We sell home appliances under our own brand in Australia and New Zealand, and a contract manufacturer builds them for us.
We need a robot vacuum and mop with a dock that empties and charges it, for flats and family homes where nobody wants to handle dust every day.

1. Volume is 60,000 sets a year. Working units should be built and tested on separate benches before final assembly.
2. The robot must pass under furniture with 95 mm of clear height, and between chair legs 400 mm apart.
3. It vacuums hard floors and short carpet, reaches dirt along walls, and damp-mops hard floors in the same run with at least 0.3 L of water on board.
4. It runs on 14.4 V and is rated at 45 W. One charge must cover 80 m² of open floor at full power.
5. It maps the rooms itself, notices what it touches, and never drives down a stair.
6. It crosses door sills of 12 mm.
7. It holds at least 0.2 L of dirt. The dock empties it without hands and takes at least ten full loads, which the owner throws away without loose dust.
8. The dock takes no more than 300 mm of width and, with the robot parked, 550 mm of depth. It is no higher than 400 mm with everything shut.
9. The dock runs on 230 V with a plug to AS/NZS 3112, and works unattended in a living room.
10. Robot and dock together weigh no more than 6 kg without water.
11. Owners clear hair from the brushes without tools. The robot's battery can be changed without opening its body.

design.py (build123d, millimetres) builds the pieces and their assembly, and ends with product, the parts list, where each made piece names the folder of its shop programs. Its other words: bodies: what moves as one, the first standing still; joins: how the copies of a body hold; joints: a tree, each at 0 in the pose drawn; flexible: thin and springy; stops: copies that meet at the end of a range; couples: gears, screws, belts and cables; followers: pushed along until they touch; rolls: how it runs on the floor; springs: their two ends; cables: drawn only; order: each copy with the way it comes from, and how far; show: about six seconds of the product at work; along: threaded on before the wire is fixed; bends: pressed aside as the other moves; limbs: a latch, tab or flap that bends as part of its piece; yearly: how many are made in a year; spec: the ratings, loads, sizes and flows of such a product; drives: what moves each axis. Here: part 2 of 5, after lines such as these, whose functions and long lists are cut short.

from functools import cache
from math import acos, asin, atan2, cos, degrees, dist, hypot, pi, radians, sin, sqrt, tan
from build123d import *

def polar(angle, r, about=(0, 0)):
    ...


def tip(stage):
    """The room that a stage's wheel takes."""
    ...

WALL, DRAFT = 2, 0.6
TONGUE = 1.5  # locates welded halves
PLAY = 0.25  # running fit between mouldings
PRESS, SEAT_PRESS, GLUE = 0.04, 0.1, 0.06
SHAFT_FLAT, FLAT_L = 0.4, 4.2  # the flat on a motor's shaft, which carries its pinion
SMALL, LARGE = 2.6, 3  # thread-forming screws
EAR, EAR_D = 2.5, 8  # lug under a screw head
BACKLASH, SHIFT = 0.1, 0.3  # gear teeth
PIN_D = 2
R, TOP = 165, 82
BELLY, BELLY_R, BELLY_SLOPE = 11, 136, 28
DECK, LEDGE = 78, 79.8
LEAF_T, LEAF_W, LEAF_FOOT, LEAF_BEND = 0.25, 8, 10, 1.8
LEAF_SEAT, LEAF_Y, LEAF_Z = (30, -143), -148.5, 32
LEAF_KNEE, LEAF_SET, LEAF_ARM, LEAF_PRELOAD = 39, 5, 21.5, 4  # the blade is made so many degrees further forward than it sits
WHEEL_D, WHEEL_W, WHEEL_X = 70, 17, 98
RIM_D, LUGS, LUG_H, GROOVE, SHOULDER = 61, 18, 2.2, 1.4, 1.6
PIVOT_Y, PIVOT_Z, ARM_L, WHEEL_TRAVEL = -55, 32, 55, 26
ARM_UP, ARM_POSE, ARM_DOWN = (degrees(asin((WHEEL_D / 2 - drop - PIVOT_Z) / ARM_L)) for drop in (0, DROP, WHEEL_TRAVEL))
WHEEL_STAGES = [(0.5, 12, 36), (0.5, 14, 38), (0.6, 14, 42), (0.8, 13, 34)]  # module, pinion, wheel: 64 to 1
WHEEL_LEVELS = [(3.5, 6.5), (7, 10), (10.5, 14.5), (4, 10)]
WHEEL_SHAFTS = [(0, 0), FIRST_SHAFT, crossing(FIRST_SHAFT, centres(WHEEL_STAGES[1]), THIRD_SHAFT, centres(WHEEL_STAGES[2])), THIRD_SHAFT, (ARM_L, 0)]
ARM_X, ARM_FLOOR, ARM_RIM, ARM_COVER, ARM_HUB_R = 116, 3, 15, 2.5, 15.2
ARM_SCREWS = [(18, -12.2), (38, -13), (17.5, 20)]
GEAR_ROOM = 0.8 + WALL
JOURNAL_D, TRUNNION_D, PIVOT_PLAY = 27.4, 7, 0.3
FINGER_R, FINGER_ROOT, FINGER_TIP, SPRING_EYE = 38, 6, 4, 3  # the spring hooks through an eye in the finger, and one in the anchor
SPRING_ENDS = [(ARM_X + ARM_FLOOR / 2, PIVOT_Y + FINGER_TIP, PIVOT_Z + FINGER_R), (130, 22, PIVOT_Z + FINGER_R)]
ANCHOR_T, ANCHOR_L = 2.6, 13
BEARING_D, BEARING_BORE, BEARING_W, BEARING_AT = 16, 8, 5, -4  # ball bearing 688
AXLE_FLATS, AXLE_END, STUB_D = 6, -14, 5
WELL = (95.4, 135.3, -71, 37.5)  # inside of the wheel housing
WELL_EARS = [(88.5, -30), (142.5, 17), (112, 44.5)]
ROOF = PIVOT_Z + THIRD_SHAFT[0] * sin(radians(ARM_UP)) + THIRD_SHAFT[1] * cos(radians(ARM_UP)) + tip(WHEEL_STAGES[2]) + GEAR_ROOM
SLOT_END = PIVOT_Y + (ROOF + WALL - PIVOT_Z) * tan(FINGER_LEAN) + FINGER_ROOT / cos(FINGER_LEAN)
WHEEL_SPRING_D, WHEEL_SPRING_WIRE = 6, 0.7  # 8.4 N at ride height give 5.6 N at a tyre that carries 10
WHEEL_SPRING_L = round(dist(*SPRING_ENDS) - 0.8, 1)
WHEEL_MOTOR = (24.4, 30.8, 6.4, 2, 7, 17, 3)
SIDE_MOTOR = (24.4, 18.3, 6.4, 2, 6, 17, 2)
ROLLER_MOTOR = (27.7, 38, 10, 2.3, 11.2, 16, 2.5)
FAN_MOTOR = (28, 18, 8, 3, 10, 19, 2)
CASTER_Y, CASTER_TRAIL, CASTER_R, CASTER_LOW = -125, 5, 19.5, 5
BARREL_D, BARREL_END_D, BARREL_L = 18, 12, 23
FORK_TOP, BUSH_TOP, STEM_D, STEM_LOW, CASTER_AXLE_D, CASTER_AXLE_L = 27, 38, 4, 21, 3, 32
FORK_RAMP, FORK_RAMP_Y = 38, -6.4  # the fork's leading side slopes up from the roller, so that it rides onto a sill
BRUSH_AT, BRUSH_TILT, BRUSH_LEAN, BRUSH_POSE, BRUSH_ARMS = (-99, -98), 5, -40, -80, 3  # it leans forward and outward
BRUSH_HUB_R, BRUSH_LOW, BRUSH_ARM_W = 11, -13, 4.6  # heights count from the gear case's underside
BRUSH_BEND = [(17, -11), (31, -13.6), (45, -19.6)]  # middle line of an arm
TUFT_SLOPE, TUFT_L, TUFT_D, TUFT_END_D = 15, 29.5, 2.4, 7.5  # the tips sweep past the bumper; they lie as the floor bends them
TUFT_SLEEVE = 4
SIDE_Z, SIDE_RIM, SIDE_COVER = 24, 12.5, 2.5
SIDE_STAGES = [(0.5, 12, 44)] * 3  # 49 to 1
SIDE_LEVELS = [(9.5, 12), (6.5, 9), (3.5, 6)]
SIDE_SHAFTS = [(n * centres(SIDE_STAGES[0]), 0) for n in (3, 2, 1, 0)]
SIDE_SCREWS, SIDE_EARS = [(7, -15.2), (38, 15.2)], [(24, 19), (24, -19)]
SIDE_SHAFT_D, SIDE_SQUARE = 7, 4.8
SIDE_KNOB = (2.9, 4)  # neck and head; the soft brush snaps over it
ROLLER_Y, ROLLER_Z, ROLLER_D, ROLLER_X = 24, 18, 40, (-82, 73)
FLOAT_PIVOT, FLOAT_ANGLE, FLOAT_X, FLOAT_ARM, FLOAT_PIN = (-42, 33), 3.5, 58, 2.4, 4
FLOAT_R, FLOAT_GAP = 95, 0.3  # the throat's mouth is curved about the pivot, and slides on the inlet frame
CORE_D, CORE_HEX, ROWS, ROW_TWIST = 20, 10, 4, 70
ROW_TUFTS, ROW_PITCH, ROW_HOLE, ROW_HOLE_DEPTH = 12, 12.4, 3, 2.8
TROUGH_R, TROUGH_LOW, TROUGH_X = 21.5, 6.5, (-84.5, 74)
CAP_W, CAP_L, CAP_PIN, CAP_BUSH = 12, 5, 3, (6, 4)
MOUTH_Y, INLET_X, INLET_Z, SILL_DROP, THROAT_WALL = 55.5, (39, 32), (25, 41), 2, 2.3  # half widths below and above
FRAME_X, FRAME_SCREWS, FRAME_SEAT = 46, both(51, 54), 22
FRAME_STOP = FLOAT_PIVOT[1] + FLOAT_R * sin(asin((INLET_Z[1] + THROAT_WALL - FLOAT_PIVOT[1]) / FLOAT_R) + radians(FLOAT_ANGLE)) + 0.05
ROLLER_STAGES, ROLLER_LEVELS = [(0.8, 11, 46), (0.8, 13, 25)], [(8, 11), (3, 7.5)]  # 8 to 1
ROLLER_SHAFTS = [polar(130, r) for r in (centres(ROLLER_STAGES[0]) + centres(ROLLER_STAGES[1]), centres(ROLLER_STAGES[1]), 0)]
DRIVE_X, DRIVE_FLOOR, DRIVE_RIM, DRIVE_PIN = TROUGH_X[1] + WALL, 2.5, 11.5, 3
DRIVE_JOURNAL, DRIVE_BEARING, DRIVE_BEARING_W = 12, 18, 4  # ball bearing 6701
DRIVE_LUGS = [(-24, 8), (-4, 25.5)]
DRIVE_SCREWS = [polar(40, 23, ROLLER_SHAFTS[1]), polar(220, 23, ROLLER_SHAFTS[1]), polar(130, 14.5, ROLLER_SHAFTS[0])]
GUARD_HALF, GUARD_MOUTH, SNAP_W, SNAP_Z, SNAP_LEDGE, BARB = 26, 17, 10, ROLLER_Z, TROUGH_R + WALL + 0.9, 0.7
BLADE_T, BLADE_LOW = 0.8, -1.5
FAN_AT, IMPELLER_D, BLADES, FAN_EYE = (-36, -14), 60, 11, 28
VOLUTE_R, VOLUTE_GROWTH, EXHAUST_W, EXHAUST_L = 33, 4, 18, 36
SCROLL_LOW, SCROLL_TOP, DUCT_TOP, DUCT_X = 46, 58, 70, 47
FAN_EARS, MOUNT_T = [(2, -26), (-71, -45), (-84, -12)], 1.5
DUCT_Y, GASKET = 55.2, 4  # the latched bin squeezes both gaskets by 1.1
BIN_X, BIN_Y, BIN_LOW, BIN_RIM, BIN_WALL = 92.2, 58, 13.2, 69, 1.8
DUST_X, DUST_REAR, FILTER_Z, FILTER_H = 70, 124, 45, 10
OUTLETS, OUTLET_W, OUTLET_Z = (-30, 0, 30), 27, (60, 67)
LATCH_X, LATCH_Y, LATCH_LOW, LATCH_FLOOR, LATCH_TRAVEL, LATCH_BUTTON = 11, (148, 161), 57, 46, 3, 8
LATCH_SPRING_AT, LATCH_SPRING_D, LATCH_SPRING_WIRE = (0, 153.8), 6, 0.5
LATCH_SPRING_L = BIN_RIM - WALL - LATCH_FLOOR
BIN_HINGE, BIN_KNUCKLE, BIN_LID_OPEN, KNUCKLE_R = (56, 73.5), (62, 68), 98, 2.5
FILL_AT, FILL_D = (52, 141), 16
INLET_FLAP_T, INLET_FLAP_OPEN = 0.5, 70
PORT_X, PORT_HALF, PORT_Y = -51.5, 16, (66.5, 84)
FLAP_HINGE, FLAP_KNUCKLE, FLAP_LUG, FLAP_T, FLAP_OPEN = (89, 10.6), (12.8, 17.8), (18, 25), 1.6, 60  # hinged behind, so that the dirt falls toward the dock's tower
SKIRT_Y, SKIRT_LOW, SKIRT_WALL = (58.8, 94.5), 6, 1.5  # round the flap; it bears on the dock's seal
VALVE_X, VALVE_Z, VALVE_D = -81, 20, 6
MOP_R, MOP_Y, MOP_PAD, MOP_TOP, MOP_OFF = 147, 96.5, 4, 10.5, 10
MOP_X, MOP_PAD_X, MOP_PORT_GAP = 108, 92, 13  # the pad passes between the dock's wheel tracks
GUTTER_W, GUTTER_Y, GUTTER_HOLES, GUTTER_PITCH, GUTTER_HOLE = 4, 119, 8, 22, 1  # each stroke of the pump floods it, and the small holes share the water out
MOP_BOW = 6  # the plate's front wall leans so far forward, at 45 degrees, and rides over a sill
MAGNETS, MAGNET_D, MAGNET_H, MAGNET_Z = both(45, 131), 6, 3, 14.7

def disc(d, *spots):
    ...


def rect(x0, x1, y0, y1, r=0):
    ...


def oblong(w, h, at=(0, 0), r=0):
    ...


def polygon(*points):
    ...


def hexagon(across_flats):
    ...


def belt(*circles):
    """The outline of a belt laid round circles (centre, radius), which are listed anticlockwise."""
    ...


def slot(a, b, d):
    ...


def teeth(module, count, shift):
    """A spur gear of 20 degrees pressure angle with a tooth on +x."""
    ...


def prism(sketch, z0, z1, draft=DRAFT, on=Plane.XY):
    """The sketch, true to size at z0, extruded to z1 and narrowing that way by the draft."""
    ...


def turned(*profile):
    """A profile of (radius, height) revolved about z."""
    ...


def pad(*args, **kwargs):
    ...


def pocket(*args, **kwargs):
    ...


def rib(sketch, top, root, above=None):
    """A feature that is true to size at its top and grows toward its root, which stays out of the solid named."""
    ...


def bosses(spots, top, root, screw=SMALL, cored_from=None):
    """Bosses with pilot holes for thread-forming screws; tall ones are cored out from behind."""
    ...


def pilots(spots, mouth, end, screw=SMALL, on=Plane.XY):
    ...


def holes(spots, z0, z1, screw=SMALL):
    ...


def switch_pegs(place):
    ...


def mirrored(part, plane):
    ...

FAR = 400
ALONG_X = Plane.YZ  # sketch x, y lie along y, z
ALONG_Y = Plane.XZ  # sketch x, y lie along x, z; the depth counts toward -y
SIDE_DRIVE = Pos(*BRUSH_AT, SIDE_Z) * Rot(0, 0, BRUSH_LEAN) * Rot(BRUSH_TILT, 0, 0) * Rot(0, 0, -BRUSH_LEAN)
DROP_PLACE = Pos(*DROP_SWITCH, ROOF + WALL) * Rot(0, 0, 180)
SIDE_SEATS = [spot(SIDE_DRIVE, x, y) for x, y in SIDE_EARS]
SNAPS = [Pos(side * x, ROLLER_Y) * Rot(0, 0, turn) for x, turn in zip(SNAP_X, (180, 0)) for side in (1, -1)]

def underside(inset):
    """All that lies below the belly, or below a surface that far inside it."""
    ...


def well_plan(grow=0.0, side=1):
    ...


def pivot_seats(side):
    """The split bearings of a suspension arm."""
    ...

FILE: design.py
def make_left_leaf():
    """A foot under a screw, and an upright blade whose tip presses the bumper forward."""
    (x, y), t, r = LEAF_SEAT, LEAF_T, LEAF_BEND
    with BuildPart() as part:
        with BuildSketch(Plane.YZ.offset(x - LEAF_FOOT / 2)):
            add(rect(LEAF_Y, LEAF_Y + 30, LEAF_Z, LEAF_Z + 30, r + t))
            add(rect(LEAF_Y + t, LEAF_Y + 30, LEAF_Z + t, LEAF_Z + 30, r), mode=Mode.SUBTRACT)
            add(rect(LEAF_Y, y + 4, LEAF_Z, LEAF_Z + 3.5), mode=Mode.INTERSECT)
        extrude(amount=LEAF_FOOT)
        root, knee = (x - LEAF_FOOT / 2, LEAF_Y + t / 2), (LEAF_KNEE, LEAF_Y + t / 2)
        with BuildLine(Plane.XY.offset(LEAF_Z + 2.5 + LEAF_W / 2)) as middle:
            FilletPolyline(root, knee, polar(-LEAF_SET, LEAF_ARM, knee), radius=r + t / 2)
        with BuildSketch(Plane.YZ.offset(root[0])), Locations((root[1], LEAF_Z + 2.5 + LEAF_W / 2)):
            Rectangle(t, LEAF_W)
        sweep(path=middle.line)
        holes([LEAF_SEAT], LEAF_Z, LEAF_Z + t)
    return part.part


def make_right_leaf():
    return mirrored(make_left_leaf(), Plane.YZ)


# Gears


def gear_pair(wheel, wheel_level, pinion, pinion_level, pin=PIN_D):
    """A wheel of one stage with the pinion of the next, running on a steel pin."""
    (a, b), (c, d) = wheel_level, pinion_level
    with BuildPart() as part:
        extrude(Plane.XY.offset(a) * teeth(wheel[0], wheel[2], -SHIFT), amount=b - a)
        extrude(Plane.XY.offset(min(b, c)) * teeth(pinion[0], pinion[1], SHIFT), amount=max(a, d) - min(b, c))
        pocket(disc(pin + 0.1), min(a, c), max(b, d), 0)
    return part.part


def motor_pinion(stage, width, shaft):
    with BuildPart() as part:
        extrude(teeth(stage[0], stage[1], SHIFT), amount=width)
        pocket(disc(shaft - PRESS) - rect(shaft / 2 - SHAFT_FLAT, shaft, -shaft, shaft), 0, width, 0)
    return part.part


def make_motor_pinion():
    return motor_pinion(WHEEL_STAGES[0], 3, WHEEL_MOTOR[3])


def make_first_gear():
    return gear_pair(WHEEL_STAGES[0], WHEEL_LEVELS[0], WHEEL_STAGES[1], WHEEL_LEVELS[1])


def make_second_gear():
    return gear_pair(WHEEL_STAGES[1], WHEEL_LEVELS[1], WHEEL_STAGES[2], WHEEL_LEVELS[2])


def make_third_gear():
    return gear_pair(WHEEL_STAGES[2], WHEEL_LEVELS[2], WHEEL_STAGES[3], WHEEL_LEVELS[3])


def axle_flats(grow=0.0):
    return disc(BEARING_BORE - 0.3 + 2 * grow) & oblong(20, AXLE_FLATS + 2 * grow)


def make_axle_gear():
    """The last wheel of the train, in one with the axle that carries the road wheel on two flats."""
    stage, (low, high) = WHEEL_STAGES[3], WHEEL_LEVELS[3]
    with BuildPart() as part:
        extrude(Plane.XY.offset(low) * teeth(stage[0], stage[2], -SHIFT), amount=high - low)
        pocket(disc(2 * tip(stage) - 8) - disc(STUB_D + 2), high, low + 2.5)
        pad(disc(STUB_D), ARM_RIM + ARM_COVER, high, -DRAFT)
        pad(disc(BEARING_BORE + 2), low, BEARING_AT + BEARING_W, 0)
        pad(disc(BEARING_BORE), BEARING_AT + BEARING_W, BEARING_AT + 0.2, 0)
        pad(axle_flats(), BEARING_AT + 0.2, AXLE_END + 0.1)
        pilots([(0, 0)], AXLE_END, AXLE_END + 22.5, LARGE)
    return part.part


# Wheel modules


def arm_outline(inset=0.0):
    first, _, third, last = (tip(stage) + GEAR_ROOM - inset for stage in WHEEL_STAGES)
    return belt((WHEEL_SHAFTS[0], ARM_HUB_R - inset), (WHEEL_SHAFTS[4], last), (WHEEL_SHAFTS[3], third), (WHEEL_SHAFTS[1], first))


def motor_screws(motor, angle):
    return [polar(angle + turn, motor[5] / 2) for turn in (0, 180)]


def gear_spans(levels):
    """From where to where each gear between the motor and the output reaches along its pin."""
    return [(min(a[0], b[0]), max(a[1], b[1])) for a, b in zip(levels, levels[1:])]


FINGER = polar(90 - ARM_POSE, FINGER_R)


def make_left_gear_case():
    """The suspension arm: gear case, motor sleeve and the finger that the spring pulls."""
    axle, sleeve = WHEEL_SHAFTS[4], WELL[0] + 0.5 - ARM_X
    with BuildPart() as part:
        pad(arm_outline(), 0, ARM_RIM)
        pad(belt(((0, 0), FINGER_ROOT), (FINGER, FINGER_TIP)) - disc(SPRING_EYE, FINGER), 0, ARM_FLOOR, 0)
        pocket(arm_outline(WALL), ARM_RIM, ARM_FLOOR)
        bosses(ARM_SCREWS, ARM_RIM, 0)
        for at, (low, _) in zip(WHEEL_SHAFTS[1:4], gear_spans(WHEEL_LEVELS)):
            rib(disc(4.4, at), low - 0.2, ARM_FLOOR)
            pocket(disc(PIN_D + 0.05, at), low, 0.9, 0)
        pad(disc(2 * ARM_HUB_R - 0.2), 0, sleeve, 1.2)
        pad(disc(JOURNAL_D), sleeve, sleeve - 3, 1)
        pocket(disc(WHEEL_MOTOR[0] + 0.2), 0, sleeve - 3, -0.9)
        pocket(disc(WHEEL_MOTOR[2] + 0.2), 0, ARM_FLOOR, 0)
        holes(motor_screws(WHEEL_MOTOR, 135), 0, ARM_FLOOR, WHEEL_MOTOR[6])
        pad(disc(BEARING_D + 2 * WALL + 0.4, axle), 0, BEARING_AT - 1.5)
        pocket(disc(BEARING_D - SEAT_PRESS, axle), BEARING_AT, BEARING_AT + 3, 0)
        pocket(disc(BEARING_D - SEAT_PRESS, axle), BEARING_AT + 3, ARM_FLOOR, -4)
        pocket(disc(BEARING_D - 2.5, axle), BEARING_AT - 2, BEARING_AT, 0)
    return part.part


def make_left_gear_cover():
    face, shoulder = ARM_RIM + ARM_COVER, WELL[1] - PLAY - ARM_X
    with BuildPart() as part:
        pad(arm_outline(0.15) + disc(7.4, ARM_SCREWS[2]), ARM_RIM, face, 0)
        for at, (_, high) in zip(WHEEL_SHAFTS[1:4], gear_spans(WHEEL_LEVELS)):
            rib(disc(4.4, at), high + 0.2, ARM_RIM)
            pad(disc(4.4, at), face, face + 0.8, 0)
            pocket(disc(PIN_D + 0.05, at), high, 17.1, 0)
        pad(disc(TRUNNION_D + 4), face, shoulder, 0)
        pad(disc(TRUNNION_D), shoulder, shoulder + 3, 0)
        pocket(disc(TRUNNION_D - 3), ARM_RIM, shoulder + 1)
        rib(disc(STUB_D + 3.5, WHEEL_SHAFTS[4]), WHEEL_LEVELS[3][1] + PLAY, ARM_RIM)  # holds the axle and its bearing on their shoulder
        pocket(disc(STUB_D + 0.35, WHEEL_SHAFTS[4]), WHEEL_LEVELS[3][1], face, 0)
        pocket(disc(5.2, *ARM_SCREWS), face - 1.2, face, 0)
        holes(ARM_SCREWS, ARM_RIM, face)
    return part.part


def make_right_gear_case():
    return mirrored(make_left_gear_case(), Plane.XY)


def make_right_gear_cover():
    return mirrored(make_left_gear_cover(), Plane.XY)


def wheel_hood(inset):
    """The housing's outer form, or its inner one a wall further in."""
    grow, arch = WALL - inset, WHEEL_D / 2 + 2 + WALL - inset
    hood = prism(rect(WELL[0] - grow + 0.3, ARM_X + grow + 1, -36, 36), ROOF - 3, TOP) & prism(disc(2 * arch, (0, WHEEL_D / 2)), 0, R, 0, ALONG_X)
    return prism(well_plan(grow), PIVOT_Z, ROOF + grow) + hood


def make_left_wheel_housing():
    """Its roof is the arm's upper stop, and the end of the slot its lower one."""
    middle = ((WELL[0] + WELL[1]) / 2, 0)
    with BuildPart() as part:
        add(wheel_hood(0))
        for x, y in WELL_EARS:
            pad(slot((x, y), (x, y - 8) if y > WELL[3] else (middle[0], y), EAR_D), PIVOT_Z, PIVOT_Z + EAR, 0)
        add(wheel_hood(WALL), mode=Mode.SUBTRACT)
        holes(WELL_EARS, PIVOT_Z, PIVOT_Z + EAR, LARGE)
        add(pivot_seats(1), mode=Mode.SUBTRACT)
        pocket(rect(ARM_X - 1, ARM_X + ARM_FLOOR + 1.5, PIVOT_Y - 13, SLOT_END), ROOF, ROOF + WALL, 0)
        x, y, z = SPRING_ENDS[1]
        rib(rect(x - ANCHOR_T / 2, x + ANCHOR_T / 2, y, y + ANCHOR_L), z + FINGER_TIP, ROOF + WALL)
        pocket(disc(SPRING_EYE, (y + FINGER_TIP, z)), x - ANCHOR_T, x + ANCHOR_T, 0, ALONG_X)
        switch_pegs(DROP_PLACE)
    return part.part


def make_right_wheel_housing():
    return mirrored(make_left_wheel_housing(), Plane.YZ)


WHEEL_INNER, WHEEL_OUTER = WHEEL_X - ARM_X, WHEEL_X + WHEEL_W - ARM_X
WHEEL_MIDDLE = (WHEEL_INNER + WHEEL_OUTER) / 2


def make_wheel():
    web = AXLE_END - WALL
    with BuildPart() as part:
        for end in (WHEEL_INNER - 0.4, WHEEL_OUTER):
            pad(disc(RIM_D), WHEEL_MIDDLE, end, 2)
        pocket(disc(RIM_D - 4.4), WHEEL_OUTER, AXLE_END, 1.5)
        pocket(disc(RIM_D - 4.4), WHEEL_INNER - 0.4, web, 20)
        # Hub on the axle's flats, and spokes
        for n in range(3):
            rib(Rot(0, 0, 60 * n) * oblong(RIM_D - 3.5, 1.2), AXLE_END + 5, AXLE_END)
        rib(disc(BEARING_BORE + 2.5), BEARING_AT, AXLE_END)
        pocket(axle_flats(0.05), BEARING_AT + 0.2, AXLE_END)
        holes([(0, 0)], web, AXLE_END, LARGE)
    return part.part


def make_tyre():
    """Two staggered rows of lugs with a groove between them."""
    r = WHEEL_D / 2
    lug = disc(WHEEL_D) & polygon((0, 0), polar(-0.7 * 180 / LUGS, WHEEL_D), polar(0.7 * 180 / LUGS, WHEEL_D))
    with BuildPart() as part:
        pad(disc(WHEEL_D - 2 * LUG_H), WHEEL_INNER, WHEEL_OUTER, 0)
        for row, (start, end) in enumerate(((WHEEL_MIDDLE - GROOVE / 2, WHEEL_INNER), (WHEEL_MIDDLE + GROOVE / 2, WHEEL_OUTER))):
            with BuildSketch(Plane.XY.offset(start)):
                with PolarLocations(0, LUGS, start_angle=row * 180 / LUGS):
                    add(lug - disc(RIM_D + 1))
            extrude(amount=end - start)
        for end, inward in ((WHEEL_INNER, 1), (WHEEL_OUTER, -1)):
            pocket(disc(RIM_D), WHEEL_MIDDLE, end, 2)
            add(turned((r - SHOULDER, end), (r + 1, end), (r + 1, end + inward * (SHOULDER + 1))), mode=Mode.SUBTRACT)
    return part.part


def coil(outer, wire, length):
    with BuildPart() as part:
        pad(disc(outer) - disc(outer - 2 * wire), 0, length, 0)
    return part.part


def make_wheel_spring():
    return coil(WHEEL_SPRING_D, WHEEL_SPRING_WIRE, WHEEL_SPRING_L)


# Caster

AXLE_AT = (CASTER_TRAIL, BARREL_D / 2)
FORK_SEAM = 20


def barrel_room(grow=0.0):
    return oblong(BARREL_L + 0.6 + 2 * grow, BARREL_D + 1.6 + 2 * grow, (0, CASTER_TRAIL), 4 + grow)


def fork_ramp(inset=0.0):
    """All that lies under the fork's leading slope, or under a surface that far inside."""
    foot = polar(90 - FORK_RAMP, inset, (FORK_RAMP_Y, CASTER_LOW))
    return prism(polygon(*(polar(angle - FORK_RAMP, 2 * CASTER_R, foot) for angle in (0, 180, 270))), -FAR, FAR, 0, ALONG_X)


def make_caster_fork():
    arch = BARREL_D + 1
    with BuildPart() as part:
        add(turned((0, CASTER_LOW), (CASTER_R - 1.8, CASTER_LOW), (CASTER_R - 0.9, CASTER_LOW + 1.2), (CASTER_R, CASTER_LOW + 7), (CASTER_R + 0.1, FORK_SEAM), (0, FORK_SEAM)))
        add(fork_ramp(), mode=Mode.SUBTRACT)
        # Inside
        add(turned((0, CASTER_LOW + WALL), (CASTER_R - 2.8, CASTER_LOW + WALL), (CASTER_R - 1.7, FORK_SEAM), (0, FORK_SEAM)) - fork_ramp(WALL), mode=Mode.SUBTRACT)
        add(prism(barrel_room(1.6) + rect(-10, 10, 0, CASTER_R), arch + WALL, CASTER_LOW + 1, -DRAFT) & prism(disc(2 * CASTER_R - 3), 0, FORK_TOP, 0))
        add(prism(oblong(2 * CASTER_R, 6, (0, CASTER_TRAIL)), AXLE_AT[1] + 3, CASTER_LOW + 1, -DRAFT) & prism(disc(2 * CASTER_R - 3), 0, FORK_TOP, 0))
        rib(disc(STEM_D + 4), FORK_TOP - 0.1, arch + 1)
        pocket(barrel_room(), arch, CASTER_LOW - 1, -DRAFT)
        pocket(disc(STEM_D - 0.09), FORK_TOP, STEM_LOW, 0)
        pocket(disc(CASTER_AXLE_D - PRESS, AXLE_AT), -CASTER_AXLE_L / 2, CASTER_AXLE_L / 2, 0, ALONG_X)
        for side in (1, -1):
            pocket(disc(CASTER_AXLE_D + 0.2, AXLE_AT), side * CASTER_AXLE_L / 2, side * CASTER_R, -1, ALONG_X)
    return part.part


def make_caster_roller():
    with BuildPart() as part:
        with BuildSketch(Plane.XZ):
            with BuildLine():
                crown = ThreePointArc((BARREL_END_D / 2, -BARREL_L / 2), (BARREL_D / 2, 0), (BARREL_END_D / 2, BARREL_L / 2))
                Polyline(crown @ 1, (0, BARREL_L / 2), (0, -BARREL_L / 2), crown @ 0)
            make_face()
        revolve(axis=Axis.Z)
        for side in (1, -1):
            pocket(disc(BARREL_END_D - 2.2) - disc(CASTER_AXLE_D + 2.6), side * BARREL_L / 2, side * 1.2)
            pocket(disc(CASTER_AXLE_D + 0.15), 0, side * BARREL_L / 2, -DRAFT)
    return part.part


CLIP_Z, CLIP_T, CLIP_D = BUSH_TOP + 0.2, 0.6, 3.2  # retaining ring DIN 6799
STEM_RINGS, RING_D, RING_W = (STEM_LOW + 1.4, STEM_LOW + 3.6), 3.5, 0.8  # the fork's acetal swells into them


def make_caster_stem():
    r, top = STEM_D / 2, CLIP_Z + 2.5
    with BuildPart() as part:
        add(turned((0, STEM_LOW), (r - 0.3, STEM_LOW), (r, STEM_LOW + 0.3), (r, top - 0.3), (r - 0.3, top), (0, top)))
        pocket(disc(STEM_D + 1) - disc(CLIP_D), CLIP_Z, CLIP_Z + CLIP_T + 0.05, 0)
        for z in STEM_RINGS:
            pocket(disc(STEM_D + 1) - disc(RING_D), z, z + RING_W, 0)
    return part.part


# Side brush


def side_outline(inset=0.0):
    return slot(SIDE_SHAFTS[0], SIDE_SHAFTS[3], 2 * (tip(SIDE_STAGES[0]) + 0.5 + WALL - inset))


def make_side_gear_case():
    """Its ears are wedges, so that the brush leans forward."""
    with BuildPart() as part:
        pad(side_outline(), 0, SIDE_RIM)
        rib(disc(2.2 * SMALL, *SIDE_SCREWS), SIDE_RIM, 0)
        for (x, y), seat in zip(SIDE_EARS, SIDE_SEATS):
            level = SIDE_DRIVE.inverse() * prism(disc(FAR), seat[2], seat[2] + EAR, 0)
            add(prism(slot((x, y), (x, y / 2), EAR_D), -2, EAR + 2, 0) & level)
        pocket(side_outline(WALL), SIDE_RIM, WALL)
        holes(SIDE_EARS, -2, EAR + 2, SMALL + 0.2)
        pilots(SIDE_SCREWS, SIDE_RIM, WALL)
        for at, (low, _) in zip(SIDE_SHAFTS[1:3], gear_spans(SIDE_LEVELS)):
            rib(disc(4.2, at), low - 0.2, WALL)
            pocket(disc(PIN_D + 0.05, at), low, 1.5, 0)
        rib(disc(SIDE_SHAFT_D + 4), SIDE_LEVELS[2][0] - 0.2, WALL)
        pocket(disc(SIDE_SHAFT_D + PLAY), 0, SIDE_LEVELS[2][0], 0)
    return part.part


def make_side_gear_cover():
    face = SIDE_RIM + SIDE_COVER
    with BuildPart() as part:
        pad(side_outline(0.15) + disc(2.2 * SMALL, *SIDE_SCREWS), SIDE_RIM, face, 0)
        for at, (_, high) in zip(SIDE_SHAFTS[1:3], gear_spans(SIDE_LEVELS)):
            rib(disc(4.2, at), high + 0.2, SIDE_RIM)
            pocket(disc(PIN_D + 0.05, at), high, 13.7, 0)
        rib(disc(7.5), SIDE_LEVELS[1][1] + 0.7, SIDE_RIM)
        pocket(disc(3 + PLAY), SIDE_LEVELS[1][1] + 0.7, SIDE_RIM + 0.2, 0)
        pocket(disc(SIDE_MOTOR[2] + 0.2, SIDE_SHAFTS[0]), SIDE_RIM, face, 0)
        holes([(SIDE_SHAFTS[0][0] + x, y) for x, y in motor_screws(SIDE_MOTOR, 90)], SIDE_RIM, face, SIDE_MOTOR[6])
        holes(SIDE_SCREWS, SIDE_RIM, face)
    return part.part


def make_side_gear():
    return gear_pair(SIDE_STAGES[1], SIDE_LEVELS[1], SIDE_STAGES[2], SIDE_LEVELS[2])


SIDE_NECK, SIDE_END = -2, BRUSH_LOW + 4.5


def make_side_spindle():
    stage, (low, high) = SIDE_STAGES[2], SIDE_LEVELS[2]
    with BuildPart() as part:
        extrude(Plane.XY.offset(low) * teeth(stage[0], stage[2], -SHIFT), amount=high - low)
        rib(disc(3), SIDE_RIM, high)
        rib(disc(SIDE_SHAFT_D - 0.05), SIDE_NECK, low)
        rib(oblong(SIDE_SQUARE, SIDE_SQUARE, r=0.5), SIDE_END, SIDE_NECK)
        neck, head, seat = SIDE_KNOB[0] / 2, SIDE_KNOB[1] / 2, SIDE_END - WALL
        add(turned((0, SIDE_END + 1), (neck, SIDE_END + 1), (neck, seat), (head, seat - 0.4), (head, seat - 0.7), (head - 0.8, seat - 1.6), (0, seat - 1.6)))
    return part.part


def make_brush_seal():
    with BuildPart() as part:
        pad(disc(13) - disc(SIDE_SHAFT_D), 0, 1.5, 0)
    return part.part


TUFT_ROOT = Pos(BRUSH_BEND[2][0], 0, BRUSH_BEND[2][1]) * Rot(0, 90 + TUFT_SLOPE, 0)
TUFT_PLACES = [Rot(0, 0, 360 * n / BRUSH_ARMS) * TUFT_ROOT for n in range(BRUSH_ARMS)]


def arm_section(above, below):
    """A brush arm from the side, so far above and below its middle line."""
    root = (BRUSH_HUB_R - 3, BRUSH_BEND[0][1])
    with BuildSketch() as sketch:
        with BuildLine():
            for shift in (above, -below):
                Line((root[0], root[1] + shift), (BRUSH_BEND[0][0], root[1] + shift))
                ThreePointArc(*((r, z + shift) for r, z in BRUSH_BEND))
            for r, z in (root, BRUSH_BEND[2]):
                Line((r, z + above), (r, z - below))
        make_face()
    return sketch.sketch


def make_side_brush():
    with BuildPart() as part:
        add(turned((0, BRUSH_LOW), (BRUSH_HUB_R - 2, BRUSH_LOW), (BRUSH_HUB_R, BRUSH_LOW + 1.2), (BRUSH_HUB_R, BRUSH_LOW + 3.2), (5.2, BRUSH_LOW + 4.5), (4.8, SIDE_NECK), (0, SIDE_NECK)))
        for n, place in enumerate(TUFT_PLACES):
            add(Rot(0, 0, 360 * n / BRUSH_ARMS) * prism(arm_section(1, 1), -BRUSH_ARM_W / 2, BRUSH_ARM_W / 2, 0, ALONG_Y))
            add(place * turned((0, -4), (1.2, -4), (TUFT_SLEEVE / 2, -0.5), (TUFT_SLEEVE / 2, 4), (0, 4)))
            add(place * prism(disc(TUFT_D), 1, 4, 0), mode=Mode.SUBTRACT)
        # Square socket, and the web that snaps over the spindle's knob
        rib_free = prism(oblong(SIDE_SQUARE + 0.05, SIDE_SQUARE + 0.05, r=0.5), SIDE_END, SIDE_NECK, -DRAFT)
        add(rib_free, mode=Mode.SUBTRACT)
        pocket(disc(5.6), BRUSH_LOW, SIDE_END - WALL)
        pocket(disc(SIDE_KNOB[0] + 0.1), BRUSH_LOW, SIDE_END, 0)
    return part.part


def make_bristle_tuft():
    with BuildPart() as part:
        add(turned((0, 1), (TUFT_D / 2, 1), (TUFT_D / 2, 4), (TUFT_END_D / 2, TUFT_L - 1.5), (TUFT_END_D / 2 - 1.2, TUFT_L), (0, TUFT_L)))
    return part.part


# Roller

ROLLER_AT = (ROLLER_Y, ROLLER_Z)
CAP_X = TROUGH_X[0] - CAP_L - 0.3


def trough(r, x0, x1, inside):
    """A half round about the roller's axis that runs down to the guard, with the draft of its side of the wall."""
    plan = rect(x0, x1, ROLLER_Y - r, ROLLER_Y + r)
    round_top = prism(plan, ROLLER_Z, ROLLER_Z + r + 1) & prism(disc(2 * r - 0.02, ROLLER_AT), -R, R, 0, ALONG_X)
    return round_top + prism(plan, ROLLER_Z, TROUGH_LOW - inside, -DRAFT if inside else DRAFT)


def inlet_section(grow=0.0, drop=0.0):
    (wide, narrow), (low, high) = INLET_X, INLET_Z
    return polygon((-wide - 1.5 * grow, low - drop - grow), (wide + 1.5 * grow, low - drop - grow), (narrow + 0.7 * grow, high + grow), (-narrow - 0.7 * grow, high + grow))


def throat():
    return prism(inlet_section(0, SILL_DROP), -MOUTH_Y - 0.5, -ROLLER_Y - 2, DRAFT, ALONG_Y)


def swept(r):
    """All that lies within a radius of the brush deck's pivot."""
    return prism(disc(2 * r, FLOAT_PIVOT), -R, R, 0, ALONG_X)


def hub_notch():
    return prism(disc(DRIVE_BEARING + 2 * WALL + 0.2, ROLLER_AT) + rect(ROLLER_Y - 6, ROLLER_Y + 6, 0, ROLLER_Z), TROUGH_X[1] - 1, DRIVE_X, 0, ALONG_X)


APRON_X, APRON_Y = INLET_X[0] + 1.5 * THROAT_WALL + 0.5, ROLLER_Y + TROUGH_R + 1  # the apron shuts the inlet frame's sill as the deck rises

def make_roller_housing():
    """The brush deck trails on two arms, whose undersides rest on the chassis at the lower stop."""
    y, z = FLOAT_PIVOT
    arm = disc(2 * FLOAT_PIN, FLOAT_PIVOT) + polygon((y - FLOAT_PIN - 0.2, ROLLER_Z), (ROLLER_Y - 15, ROLLER_Z), (ROLLER_Y - 15, z - 4), (y, z + FLOAT_PIN - 0.1), (y - FLOAT_PIN + 0.05, z))
    with BuildPart() as part:
        add(trough(TROUGH_R + WALL, TROUGH_X[0] - WALL, DRIVE_X + 1, False))
        add(trough(CAP_W / 2 + 0.2 + WALL, CAP_X - WALL, TROUGH_X[0], False))
        add(prism(inlet_section(THROAT_WALL, SILL_DROP), -MOUTH_Y, 0.3 - ROLLER_Y, -DRAFT, ALONG_Y) & swept(FLOAT_R))
        add(prism(rect(-APRON_X, APRON_X, APRON_Y, MOUTH_Y), ROLLER_Z, INLET_Z[0] - SILL_DROP - 1) & swept(FLOAT_R))
        for side in (1, -1):
            add(prism(arm, -R, R, 0, ALONG_X) & prism(rect(side * (FLOAT_X - FLOAT_ARM), side * FLOAT_X, -R, R), ROLLER_Z, TOP))
            pad(polygon((side * (FLOAT_X - 1), y), (side * (FLOAT_X - 1), ROLLER_Y - TROUGH_R), (side * (FLOAT_X - 17), ROLLER_Y - TROUGH_R)), ROLLER_Z, ROLLER_Z + WALL, 0)
            pad(disc(FLOAT_PIN, FLOAT_PIVOT), side * (FLOAT_X - 1), side * (FLOAT_X + 7), 0, ALONG_X)
        for place in SNAPS:
            pad(place * rect(-SNAP_W / 2, SNAP_W / 2, TROUGH_R, SNAP_LEDGE), SNAP_Z, SNAP_Z - WALL, 0)
        for y, z in DRIVE_LUGS:
            pad(rect(DRIVE_X - 9, DRIVE_X + 1, ROLLER_Y + y - 2.8, ROLLER_Y + y + 2.8), ROLLER_Z, ROLLER_Z + z + 2.8)
        pocket(rect(DRIVE_X, R, -R, R), 0, TOP, 0)
        add(trough(TROUGH_R, *TROUGH_X, True), mode=Mode.SUBTRACT)
        add(trough(CAP_W / 2 + 0.2, CAP_X, TROUGH_X[0] + 1, True), mode=Mode.SUBTRACT)
        add([throat(), hub_notch()], mode=Mode.SUBTRACT)
        pilots([(ROLLER_Y + y, ROLLER_Z + z) for y, z in DRIVE_LUGS], DRIVE_X, DRIVE_X - 7.3, on=ALONG_X)
    return part.part


def make_inlet_frame():
    """It takes the push of the bin's gasket off the brush deck, and its ledge is the deck's upper stop."""
    with BuildPart() as part:
        for face in (MOUTH_Y, MOUTH_Y - 6):
            pad(rect(-FRAME_X, FRAME_X, SNAP_Z + 0.3, FRAME_STOP + WALL, 2) - inlet_section(), -FRAME_SCREWS[0][1], -face, DRAFT, ALONG_Y)
        add(swept(FLOAT_R + FLOAT_GAP) & prism(oblong(FAR, FAR), 0, FRAME_STOP, 0), mode=Mode.SUBTRACT)
        for x, y in FRAME_SCREWS:
            pad(slot((x, y), (x * (FRAME_X + 1) / abs(x), y), 6) & rect(x * (FRAME_X - 0.2) / abs(x), 2 * x, 0, R), FRAME_SEAT, FRAME_SEAT + EAR, 0)
        holes(FRAME_SCREWS, FRAME_SEAT, FRAME_SEAT + EAR)
    return part.part


def snap_arm():
    """A catch of the guard, which hooks over a ledge of the housing and lets go on a ramp when a finger pulls the guard."""
    inner, barb, top = SNAP_LEDGE + 0.2, SNAP_LEDGE - BARB, SNAP_Z + 0.05
    side = polygon((inner + 0.15, TROUGH_LOW), (GUARD_HALF, TROUGH_LOW), (GUARD_HALF - 0.3, top + 3.5), (inner + 0.2, top + 3.5), (barb, top + 0.8), (barb, top + 0.25), (inner, top - 0.05))
    return prism(side, -SNAP_W, SNAP_W, 0, ALONG_X) & prism(oblong(SNAP_W, FAR), TROUGH_LOW, TOP)


def snap_window():
    return rect(-SNAP_W / 2, SNAP_W / 2, SNAP_LEDGE - 1.3, SNAP_LEDGE + 0.35)


def make_roller_guard():
    low, front = TROUGH_LOW - WALL, ROLLER_Y - GUARD_HALF
    with BuildPart() as part:
        pad(rect(CAP_X - WALL, DRIVE_X - 0.5, front, ROLLER_Y + TROUGH_R + WALL, 3) + [place * rect(-SNAP_W / 2 - 2, SNAP_W / 2 + 2, GUARD_MOUTH, GUARD_HALF, 1) for place in SNAPS[2:]], low, TROUGH_LOW, 0)
        pocket(polygon((front, low), (front + 2.4, low), (front, low + 1.2)), -R, R, 0, ALONG_X)
        pocket(rect(ROLLER_X[0] - 0.5, ROLLER_X[1] + 0.5, ROLLER_Y - GUARD_MOUTH, ROLLER_Y + GUARD_MOUTH, 4), low, TROUGH_LOW, 0)
        rib(rect(CAP_X + 1.5, CAP_X + 3.5, ROLLER_Y - 5, ROLLER_Y + 5), ROLLER_Z - CAP_W / 2, TROUGH_LOW)
        for place in SNAPS:
            pocket(place * snap_window(), TROUGH_LOW, low, -DRAFT)
            add(place * snap_arm())
    return part.part


CORE_L = ROLLER_X[1] - ROLLER_X[0]
ROLLER = Location(ALONG_X.offset(sum(ROLLER_X) / 2)) * Pos(*ROLLER_AT)
BLADE_H = TROUGH_LOW - WALL - BLADE_LOW
BLADE_SECTION = [(0, 0), (0, -BLADE_T), (4.6, -BLADE_H), (4.6 + BLADE_T, -BLADE_H + 0.7), (1.4, -BLADE_T), (4.6, -BLADE_T), (4.6, 0)]


def make_guard_lip():
    """A thin blade that trails on the floor behind the roller."""
    with BuildPart() as part:
        pad(polygon(*BLADE_SECTION), -CORE_L / 2, CORE_L / 2, 0, ALONG_X)
    return part.part


def tuft_pair(row, n):
    """Two tufts of a chevron, which leads dirt to the middle; each row sweeps the gaps of the one before."""
    z = ROW_PITCH * (n + 0.25 + row % 2 / 2)
    return [Rot(0, 0, 360 * row / ROWS + ROW_TWIST * 2 * z / CORE_L) * Pos(CORE_D / 2, 0, side * z) * Rot(0, 90, 0) for side in (1, -1)]


ROW_PLACES = [place for row in range(ROWS) for n in range(ROW_TUFTS // 2) for place in tuft_pair(row, n)]


def roller_blank():
    with BuildPart() as part:
        pad(disc(CORE_D), -CORE_L / 2, CORE_L / 2, 0)
        for side in (1, -1):
            add(turned(*((r, side * z) for r, z in ((0, CORE_L / 2), (CORE_D / 2 + 3, CORE_L / 2), (CORE_D / 2 + 3, CORE_L / 2 - 1.6), (0, CORE_L / 2 - 4.2)))))
            pocket(hexagon(CORE_HEX + 0.3), side * CORE_L / 2, side * (CORE_L / 2 - 9))
            pocket(disc(CORE_HEX), side * (CORE_L / 2 - 9), side)
    return part.part


def make_roller_core():
    """Drilled after moulding; a staple anchors each tuft in its hole."""
    r = ROW_HOLE / 2
    hole = turned((0, 0.5), (r, 0.5), (r, -ROW_HOLE_DEPTH), (0, -ROW_HOLE_DEPTH - r / tan(radians(59))))
    with BuildPart() as part:
        add(roller_blank())
        add([place * hole for place in ROW_PLACES], mode=Mode.SUBTRACT)
    return part.part


def make_roller_tuft():
    r, free = (ROW_HOLE + PRESS) / 2, (ROLLER_D - CORE_D) / 2
    return turned((0, -ROW_HOLE_DEPTH), (r, -ROW_HOLE_DEPTH), (r, 0), (ROW_HOLE, free), (0, free))


def make_roller_end():
    end = -CORE_L / 2
    with BuildPart() as part:
        pad(disc(CORE_D - 2), end - 1.2, end, 0)
        pad(hexagon(CORE_HEX + 0.3 + PRESS), end, end + 7)
        pocket(disc(CAP_PIN - PRESS), end - 1.2, end + 5.7, 0)
    return part.part


def make_hair_seal():
    with BuildPart() as part:
        pad(disc(CAP_W) - disc(CAP_PIN), 0, 1.5, 0)
    return part.part


def make_bearing_cap():
    bush, length = CAP_BUSH
    with BuildPart() as part:
        pad(disc(CAP_W) + rect(-CAP_W / 2 + 0.1, CAP_W / 2 - 0.1, -CAP_W / 2, 0), 0, CAP_L, 1)
        pocket(disc(bush - SEAT_PRESS), CAP_L - length, CAP_L, 0)
    return part.part


def drive_outline(inset=0.0):
    motor, middle, out = ROLLER_SHAFTS
    big = (middle, tip(ROLLER_STAGES[0]) + GEAR_ROOM - inset)
    return belt((motor, ROLLER_MOTOR[0] / 2 + 0.5 - inset), big) + belt((out, tip(ROLLER_STAGES[1]) + GEAR_ROOM - inset), big)


DRIVE_SEAT = DRIVE_FLOOR - DRIVE_BEARING_W
ROLLER_MOTOR_SCREWS = [(ROLLER_SHAFTS[0][0] + x, ROLLER_SHAFTS[0][1] + y) for x, y in motor_screws(ROLLER_MOTOR, 40)]


def make_roller_gear_case():
    with BuildPart() as part:
        pad(drive_outline(), 0, DRIVE_RIM)
        pocket(drive_outline(WALL), DRIVE_RIM, DRIVE_FLOOR)
        rib(disc(2.2 * SMALL, *DRIVE_SCREWS), DRIVE_RIM, 0)
        pilots(DRIVE_SCREWS, DRIVE_RIM, WALL)
        pad(disc(6, ROLLER_SHAFTS[1]), DRIVE_FLOOR, ROLLER_LEVELS[1][0] - 0.2, 0)
        pocket(disc(DRIVE_PIN + 0.05, ROLLER_SHAFTS[1]), DRIVE_FLOOR + 1, 0.9, 0)
        pad(disc(DRIVE_BEARING + 2 * WALL), DRIVE_SEAT - 1, 0, 0)
        pocket(disc(DRIVE_BEARING - SEAT_PRESS), DRIVE_SEAT, DRIVE_FLOOR, 0)
        pocket(disc(DRIVE_BEARING - 1.6), DRIVE_SEAT - 1, DRIVE_SEAT, 0)
        pocket(disc(ROLLER_MOTOR[2] + 0.2, ROLLER_SHAFTS[0]), 0, DRIVE_FLOOR, 0)
        holes(ROLLER_MOTOR_SCREWS, 0, DRIVE_FLOOR, ROLLER_MOTOR[6])
        holes(DRIVE_LUGS, 0, DRIVE_FLOOR)
    return part.part


def make_roller_gear_cover():
    face = DRIVE_RIM + WALL
    with BuildPart() as part:
        pad(drive_outline(0.1) + disc(2.2 * SMALL, *DRIVE_SCREWS), DRIVE_RIM, face, 0)
        pad(disc(6, ROLLER_SHAFTS[1]), ROLLER_LEVELS[0][1] + 0.2, face + 0.8, 0)
        pocket(disc(DRIVE_PIN + 0.05, ROLLER_SHAFTS[1]), ROLLER_LEVELS[0][1], 13.1, 0)
        rib(disc(2.5, polar(-50, 7)), ROLLER_LEVELS[1][1] + 0.2, DRIVE_RIM)
        holes(DRIVE_SCREWS, DRIVE_RIM, face)
    return part.part


def make_roller_pinion():
    return motor_pinion(ROLLER_STAGES[0], 3, ROLLER_MOTOR[3])


def make_roller_gear():
    return gear_pair(ROLLER_STAGES[0], ROLLER_LEVELS[0], ROLLER_STAGES[1], ROLLER_LEVELS[1], DRIVE_PIN)


def make_roller_socket():
    """The last gear, with the hexagon that turns the roller; its taper lets the roller tilt out for cleaning."""
    stage, (low, high) = ROLLER_STAGES[1], ROLLER_LEVELS[1]
    with BuildPart() as part:
        extrude(Plane.XY.offset(low) * teeth(stage[0], stage[2], -SHIFT), amount=high - low)
        pad(disc(DRIVE_JOURNAL + 1.4), low, DRIVE_FLOOR, 0)
        pad(disc(DRIVE_JOURNAL + PRESS), DRIVE_FLOOR, DRIVE_SEAT + 1, 0)
        pad(disc(DRIVE_JOURNAL + PRESS), DRIVE_SEAT + 1, -WALL - 0.7, 3)
        pad(hexagon(CORE_HEX - 0.1), -WALL - 0.7, -5.2)
        pad(hexagon(CORE_HEX - 0.16), -5.2, -9, 14)
        pocket(disc(CORE_HEX - 4), high, -7)
    return part.part


# Fan


def volute(grow=0.0, beyond=0.0):
    x, y = FAN_AT
    wide = VOLUTE_R + VOLUTE_GROWTH + grow
    front = disc(2 * wide, (x - VOLUTE_GROWTH, y)) & rect(-FAR, FAR, -FAR, y)
    rear = disc(2 * (VOLUTE_R + grow), FAN_AT) & rect(-FAR, FAR, y, FAR)
    outer = x - VOLUTE_GROWTH - wide
    return front + rear + rect(outer, outer + EXHAUST_W + 2 * grow, y, y + EXHAUST_L + beyond)


FAN_MOTOR_SCREWS = [(FAN_AT[0] + x, FAN_AT[1] + y) for x, y in motor_screws(FAN_MOTOR, 0)]
IMPELLER_Z = SCROLL_LOW + WALL + 2


def make_fan_scroll():
    with BuildPart() as part:
        pad(volute(WALL), SCROLL_LOW, SCROLL_TOP)
        for at in FAN_EARS:
            pad(slot(at, FAN_AT, EAR_D), SCROLL_LOW, SCROLL_LOW + WALL, 0)
        pocket(volute(0, 1), SCROLL_TOP, SCROLL_LOW + WALL)
        pocket(disc(FAN_MOTOR[2] + 0.2, FAN_AT), SCROLL_LOW, SCROLL_LOW + WALL, 0)
        holes(FAN_MOTOR_SCREWS, SCROLL_LOW, SCROLL_LOW + WALL, FAN_MOTOR[6])
        holes(FAN_EARS, SCROLL_LOW, SCROLL_LOW + WALL)
    return part.part


def duct_plan(inset=0.0, beyond=0.0):
    corners = [((side * (DUCT_X - 8), DUCT_Y - 12), 8 - inset) for side in (1, -1)]
    return belt((FAN_AT, FAN_EYE / 2 + 8 - inset), *corners) + rect(inset - DUCT_X, DUCT_X - inset, DUCT_Y - 12, DUCT_Y + beyond)


def make_fan_cover():
    """It closes the scroll and is the duct's floor."""
    with BuildPart() as part:
        pad(volute(WALL) + duct_plan(), SCROLL_TOP, SCROLL_TOP + WALL, 0)
        pad(volute(-0.1) - volute(-1.3, 1), SCROLL_TOP, SCROLL_TOP - TONGUE, 0)
        pad(duct_plan(WALL + 0.1, -1) - duct_plan(WALL + 1.3, 1), SCROLL_TOP + WALL, SCROLL_TOP + WALL + TONGUE, 0)
        pocket(disc(FAN_EYE, FAN_AT), SCROLL_TOP, SCROLL_TOP + WALL, -25)
    return part.part


def make_air_duct():
    with BuildPart() as part:
        pad(duct_plan(), SCROLL_TOP + WALL, DUCT_TOP)
        pocket(duct_plan(WALL, 1), SCROLL_TOP + WALL, DUCT_TOP - WALL)
        rib(slot((-12, 22), (0, DUCT_Y - 8), 1.2), SCROLL_TOP + WALL, DUCT_TOP - WALL)
    return part.part


def make_impeller():
    height = SCROLL_TOP - 0.6 - IMPELLER_Z
    with BuildSketch() as blade:
        with BuildLine():
            ThreePointArc(polar(0, FAN_EYE / 2 - 2), polar(34, 21), polar(56, IMPELLER_D / 2 - 1))
        trace(line_width=1.1)
    with BuildPart() as part:
        pad(disc(IMPELLER_D), 0, 1.4, 0)
        add(turned((0, 1), (7, 1), (3, 4), (2.8, 6), (0, 6)))
        vane = prism(blade.sketch, height, 1.4, -DRAFT)
        with PolarLocations(0, BLADES):
            add(vane)
        pocket(disc(FAN_MOTOR[3] - 0.03), 0, 6, 0)
    return part.part


def make_fan_mount():
    with BuildPart() as part:
        pad(disc(9) - disc(SMALL + 0.4), 0, MOUNT_T, 0)
    return part.part


def make_inlet_gasket():
    with BuildPart() as part:
        pad(inlet_section(4.2) - inlet_section(), 0, GASKET, 0)
    return part.part


def make_duct_gasket():
    with BuildPart() as part:
        pad(rect(-DUCT_X - 2.2, DUCT_X + 2.2, SCROLL_TOP - 2.2, DUCT_TOP + 1, 2) - rect(WALL - DUCT_X, DUCT_X - WALL, *OUTLET_Z, 1), 0, GASKET, 0)
    return part.part


# Bin and tank


def bin_plan(inset=0.0):
    return rect(inset - BIN_X, BIN_X - inset, BIN_Y + inset, FAR) & disc(2 * (R - 0.3 - inset))


def dust_plan(inset=0.0):
    return rect(inset - DUST_X, DUST_X - inset, BIN_Y + BIN_WALL + 0.2 + 1.3 * inset, DUST_REAR - inset, 3)


def latch_well(grow=0.0):
    return rect(-LATCH_X - grow, LATCH_X + grow, LATCH_Y[0] - grow, LATCH_Y[1] + grow, 1)


def latch_notch():
    return prism(rect(-LATCH_BUTTON, LATCH_BUTTON, LATCH_Y[1] - 1, R + 1), LATCH_LOW - LATCH_TRAVEL, BIN_RIM + 1, -DRAFT)


def finger_grip():
    return prism(rect(-LATCH_X, LATCH_X, LATCH_Y[0], LATCH_Y[1] - 0.3, 1), LATCH_FLOOR - WALL, BELLY, -DRAFT)


def bin_windows():
    """The dirt inlet, the air outlets and the valve's seat in the front wall."""
    outlets = [rect(x - OUTLET_W / 2, x + OUTLET_W / 2, *OUTLET_Z, 1) for x in OUTLETS]
    return [prism(s, -BIN_Y + 1, -BIN_Y - depth, DRAFT, ALONG_Y) for s, depth in ((inlet_section(), 3.8), *((o, 2.4) for o in outlets), (disc(VALVE_D, (VALVE_X, VALVE_Z)), 2.6))]


def lugs(spans, axis, root):
    """Hinge lugs between the x of each span, round about the axis and drafted toward the root."""
    y, z = axis
    way = 1 if root > z else -1
    side = disc(2 * KNUCKLE_R, axis) + polygon((y - KNUCKLE_R, z), (y + KNUCKLE_R, z), (y + KNUCKLE_R + 0.1, root), (y - KNUCKLE_R - 0.1, root))
    return [prism(side, -FAR, FAR, 0, ALONG_X) & prism(rect(a, b, y - 4, y + 4), root, z - way * 3) for a, b in spans]


def knuckle(side, span, parting):
    """A side view extruded over a span of x, with draft both ways from the parting."""
    plan = rect(*span, 0, FAR)
    return prism(side, -FAR, FAR, 0, ALONG_X) & (prism(plan, parting, parting + 4) + prism(plan, parting, parting - 4))


def pair(span, about=0):
    return [(about + side * span[0], about + side * span[1]) for side in (1, -1)]


def skirt_plan(inset=0.0):
    return rect(PORT_X - FLAP_LUG[1] + inset, PORT_X + FLAP_LUG[1] - inset, SKIRT_Y[0] + inset, SKIRT_Y[1] - inset, 2 - inset)


def make_bin():
    floor = BIN_LOW + BIN_WALL
    with BuildPart() as part:
        add(prism(bin_plan(), BIN_RIM, BIN_LOW) - underside(0))
        add(prism(bin_plan(BIN_WALL), BIN_RIM, floor) - underside(BIN_WALL), mode=Mode.SUBTRACT)
        rib(rect(-DUST_X - BIN_WALL, DUST_X + BIN_WALL, BIN_Y + 1.2, DUST_REAR + BIN_WALL), BIN_RIM, floor)
        rib(rect(-LATCH_X - BIN_WALL, LATCH_X + BIN_WALL, LATCH_Y[0] - BIN_WALL, R) & disc(2 * R - 4), BIN_RIM, floor, underside(1))
        rib(disc(MAGNET_D + 7, *MAGNETS), MAGNET_Z + MAGNET_H + BIN_WALL, floor)
        pocket(dust_plan(), BIN_RIM, FILTER_Z)
        pocket(dust_plan(1.2), FILTER_Z, floor)
        pocket(latch_well(), BIN_RIM, LATCH_FLOOR)
        rib(disc(LATCH_SPRING_D - 1.6, LATCH_SPRING_AT), LATCH_FLOOR + 3, LATCH_FLOOR)
        add([latch_notch(), finger_grip(), *bin_windows()], mode=Mode.SUBTRACT)
        pocket(disc(MAGNET_D + 3.4, *MAGNETS), BIN_LOW, MAGNET_Z, 0)
        pocket(disc(MAGNET_D + 0.1, *MAGNETS), MAGNET_Z, MAGNET_Z + MAGNET_H, 0)
        pocket(rect(PORT_X - PORT_HALF, PORT_X + PORT_HALF, *PORT_Y, 3), BIN_LOW, floor, 0)
        pad(skirt_plan(), BIN_LOW, SKIRT_LOW)
        pocket(skirt_plan(SKIRT_WALL), BIN_LOW, SKIRT_LOW, -DRAFT)
        add(lugs(pair((FLAP_LUG[0], FLAP_LUG[1] - 1), PORT_X), FLAP_HINGE, BIN_LOW))
        pocket(disc(PIN_D + GLUE, FLAP_HINGE), PORT_X - FLAP_LUG[1] - 1, PORT_X + FLAP_LUG[1] + 1, 0, ALONG_X)
    return part.part


COVER_TOP = BIN_RIM + WALL
LID_LUG = (BIN_KNUCKLE[1] + PLAY, BIN_KNUCKLE[1] + 5)
HOOK = (-7, 7, LATCH_Y[1] - 4.2, LATCH_Y[1] - 0.5)


def make_tank_cover():
    y, z = BIN_HINGE
    with BuildPart() as part:
        pad(bin_plan(), BIN_RIM, COVER_TOP, 0)
        pad(bin_plan() - disc(2 * (R - 0.3 - BIN_WALL)), COVER_TOP, DECK - 0.4)
        for a, b in pair(LID_LUG):
            pad(rect(a, b, y - KNUCKLE_R - 0.1, BIN_Y + 1), BIN_RIM, COVER_TOP, 0)
        add(lugs(pair(LID_LUG), BIN_HINGE, COVER_TOP))
        pocket(disc(PIN_D + GLUE, BIN_HINGE), -FAR, FAR, 0, ALONG_X)
        pocket(dust_plan(), BIN_RIM, COVER_TOP, 0)
        pocket(disc(FILL_D, FILL_AT), BIN_RIM, COVER_TOP, 0)
        pocket(rect(HOOK[0] - PLAY, HOOK[1] + PLAY, HOOK[2] - PLAY, HOOK[3] + PLAY), BIN_RIM, COVER_TOP, 0)
        tank = bin_plan(BIN_WALL + 0.1) - bin_plan(BIN_WALL + 1.3)
        pad(tank - dust_plan(-BIN_WALL - 1) - oblong(2 * (LATCH_X + BIN_WALL + 1), FAR), BIN_RIM, BIN_RIM - TONGUE, 0)
    return part.part


def make_bin_lid():
    (y, z), top = BIN_HINGE, COVER_TOP + WALL
    tail = ((BIN_Y - y) - cos(radians(BIN_LID_OPEN - 90))) / sin(radians(BIN_LID_OPEN - 90))
    side = disc(2 * KNUCKLE_R - 0.4, BIN_HINGE) + rect(y - tail, y + 8, z - 1, z + 1)
    with BuildPart() as part:
        pad(rect(-DUST_X - 3, DUST_X + 3, BIN_Y + 1, DUST_REAR + 3, 3) + oblong(24, 12, (0, DUST_REAR + 4), 4), COVER_TOP, top, 0)
        for a, b in pair(BIN_KNUCKLE):
            add(knuckle(side, (a, b), top))
            rib(oblong(1.4, 40, (a / abs(a) * (DUST_X - 8), 92)), FILTER_Z + WALL + FILTER_H + 0.1, COVER_TOP)
        pocket(disc(PIN_D + 0.2, BIN_HINGE), -FAR, FAR, 0, ALONG_X)
    return part.part


def make_mesh_frame():
    with BuildPart() as part:
        pad(dust_plan(0.45), FILTER_Z, FILTER_Z + WALL - 0.2, 0)
        for x in (-45, 0, 45):
            pocket(oblong(41, 54, (x, 92), 2), FILTER_Z, FILTER_Z + WALL, 0)
    return part.part


def make_filter_mesh():
    with BuildPart() as part:
        pad(dust_plan(1), FILTER_Z + WALL - 0.2, FILTER_Z + WALL, 0)
    return part.part


def make_hepa_filter():
    low, pleats = FILTER_Z + WALL, 22
    half, pitch = DUST_X - 2, (DUST_X - 2) / pleats
    fold = [(n * pitch - half, low + 0.5 + (FILTER_H - 2) * (n % 2)) for n in range(2 * pleats + 1)]
    with BuildPart() as part:
        pad(dust_plan((BIN_RIM - low - FILTER_H) * tan(radians(DRAFT)) - PRESS / 2), low + FILTER_H, low)
        pocket(dust_plan(3), low, low + FILTER_H, 0)
        pad(polygon(*fold, *[(x, z + 1) for x, z in fold[::-1]]), -BIN_Y - 5, 2 - DUST_REAR, 0, ALONG_Y)
    return part.part


def make_fill_plug():
    """A bead snaps under the cover, and a pinhole lets air in as the pump draws."""
    with BuildPart() as part:
        pad(belt(((0, 0), FILL_D / 2 + 2.5), ((-17, 2), 4)), 0, WALL, 0)
        r = FILL_D / 2
        add(turned((r - 1.5, 0), (r + 0.2, 0), (r + 0.2, -WALL), (r + 0.6, -WALL - 0.5), (r - 0.3, -4.5), (r - 1.5, -4.5)))
        pocket(disc(0.8), 0, WALL, 0)
    return part.part


def make_bin_latch():
    """Pressed down by its button, it draws the hook out of the upper housing's rim."""
    with BuildPart() as part:
        pad(latch_well(-0.45), LATCH_LOW, BIN_RIM)
        pad(rect(0.4 - LATCH_BUTTON, LATCH_BUTTON - 0.4, LATCH_Y[1] - 2, R) & disc(2 * R - 0.4), LATCH_LOW, LATCH_LOW + 7)
        pad(rect(HOOK[0], HOOK[1], HOOK[2], HOOK[3] - 0.15), BIN_RIM, TOP - WALL - 0.2)
        pocket(polygon((HOOK[2], DECK - 0.4), (HOOK[3] - 0.9, TOP - WALL), (HOOK[2], TOP - WALL)), -FAR, FAR, 0, ALONG_X)
        pocket(latch_well(-WALL), LATCH_LOW, BIN_RIM - WALL)
        pocket(rect(2 - LATCH_BUTTON, LATCH_BUTTON - 2, LATCH_Y[1] - 3, R - 2.2), LATCH_LOW, LATCH_LOW + 5)
        rib(disc(LATCH_SPRING_D - 1.6, LATCH_SPRING_AT), BIN_RIM - WALL - 3, BIN_RIM - WALL)
    return part.part


def make_latch_spring():
    return coil(LATCH_SPRING_D, LATCH_SPRING_WIRE, LATCH_SPRING_L)


def make_inlet_flap():
    """Glued along its top inside the bin. The air lifts it, and it falls shut on the dirt when the fan stops."""
    with BuildPart() as part:
        pad(inlet_section(3.6), 0, INLET_FLAP_T, 0)
    return part.part


def make_emptying_flap():
    y, z = FLAP_HINGE
    tail = (BIN_LOW - z) / sin(radians(FLAP_OPEN))
    side = disc(2 * KNUCKLE_R - 0.6, FLAP_HINGE) + rect(y, y + tail, z - 1.8, z) + polygon((y, z - 1), (y - 6, BIN_LOW - FLAP_T), (y - 6, BIN_LOW - 0.5), (y, z + 1.8))
    with BuildPart() as part:
        pad(rect(PORT_X - PORT_HALF - 1.5, PORT_X + PORT_HALF + 1.5, PORT_Y[0] - 1.5, y - 3.4, 2), BIN_LOW - FLAP_T, BIN_LOW, 0)
        for a, b in pair(FLAP_KNUCKLE, PORT_X):
            add(knuckle(side, (a, b), z))
        pocket(disc(PIN_D + 0.2, FLAP_HINGE), -FAR, FAR, 0, ALONG_X)
    return part.part


FLAP_WIRE, FLAP_COIL = 0.3, (PORT_X + FLAP_KNUCKLE[0] - 4, PORT_X + FLAP_KNUCKLE[0] - 0.2)
FLAP_TURNS, FLAP_PRELOAD, FLAP_PRESS = 11, 120, 0.2  # the spring is wound up so many degrees at the shut flap, and its legs press on bin and flap
FLAP_LEG_Z = BIN_LOW - FLAP_WIRE / 2 + FLAP_PRESS
FLAP_LEGS = [(FLAP_COIL[1] - 0.2, FLAP_HINGE[0] + 2.8, FLAP_LEG_Z), (FLAP_COIL[0] + 0.2, FLAP_HINGE[0] - 9, FLAP_LEG_Z - FLAP_T)]


def make_flap_spring():
    y, z = FLAP_HINGE
    with BuildPart() as part:
        pad(disc(PIN_D + 0.3 + 2 * FLAP_WIRE, FLAP_HINGE) - disc(PIN_D + 0.3, FLAP_HINGE), *FLAP_COIL, 0, ALONG_X)
        for x, *end in FLAP_LEGS:
            root = polar(-45 if end[0] > y else -100, PIN_D / 2 + 0.32, FLAP_HINGE)
            pad(slot(root, tuple(end), FLAP_WIRE), x - FLAP_WIRE / 2, x + FLAP_WIRE / 2, 0, ALONG_X)
    return part.part


def mop_plan(inset=0.0, bow=0.0):
    gap = MOP_PORT_GAP + inset
    port = rect(PORT_X - FLAP_LUG[1] - gap, PORT_X + FLAP_LUG[1] + gap, 0, SKIRT_Y[1] + gap, gap + 2)
    return (disc(2 * (MOP_R - inset)) & rect(inset - MOP_X, MOP_X - inset, MOP_Y - bow + inset, FAR)) - port


def mop_ramp(inset=0.0):
    """All that lies under the plate's sloping front, or under a surface that far inside."""
    foot = polar(45, inset, (MOP_Y, MOP_PAD))
    return prism(polygon(*(polar(angle, 2 * MOP_BOW, foot) for angle in (-45, 135, 225))), -FAR, FAR, 0, ALONG_X)


GUTTER_R = MOP_R - 1.6 - GUTTER_W / 2
GUTTER_OUTLETS = [(GUTTER_PITCH * (n - (GUTTER_HOLES - 1) / 2), GUTTER_Y) for n in range(GUTTER_HOLES)]


def gutter(grow=0.0):
    """It runs along the rim from under each nozzle, and then straight across the plate."""
    half = GUTTER_W / 2 + grow
    along_rim = (disc(2 * MOP_R) - disc(2 * (GUTTER_R - half))) & rect(-FAR, FAR, 0, GUTTER_Y)
    return (along_rim + rect(-FAR, FAR, GUTTER_Y - half, GUTTER_Y + half)) & mop_plan(1.6 - grow)
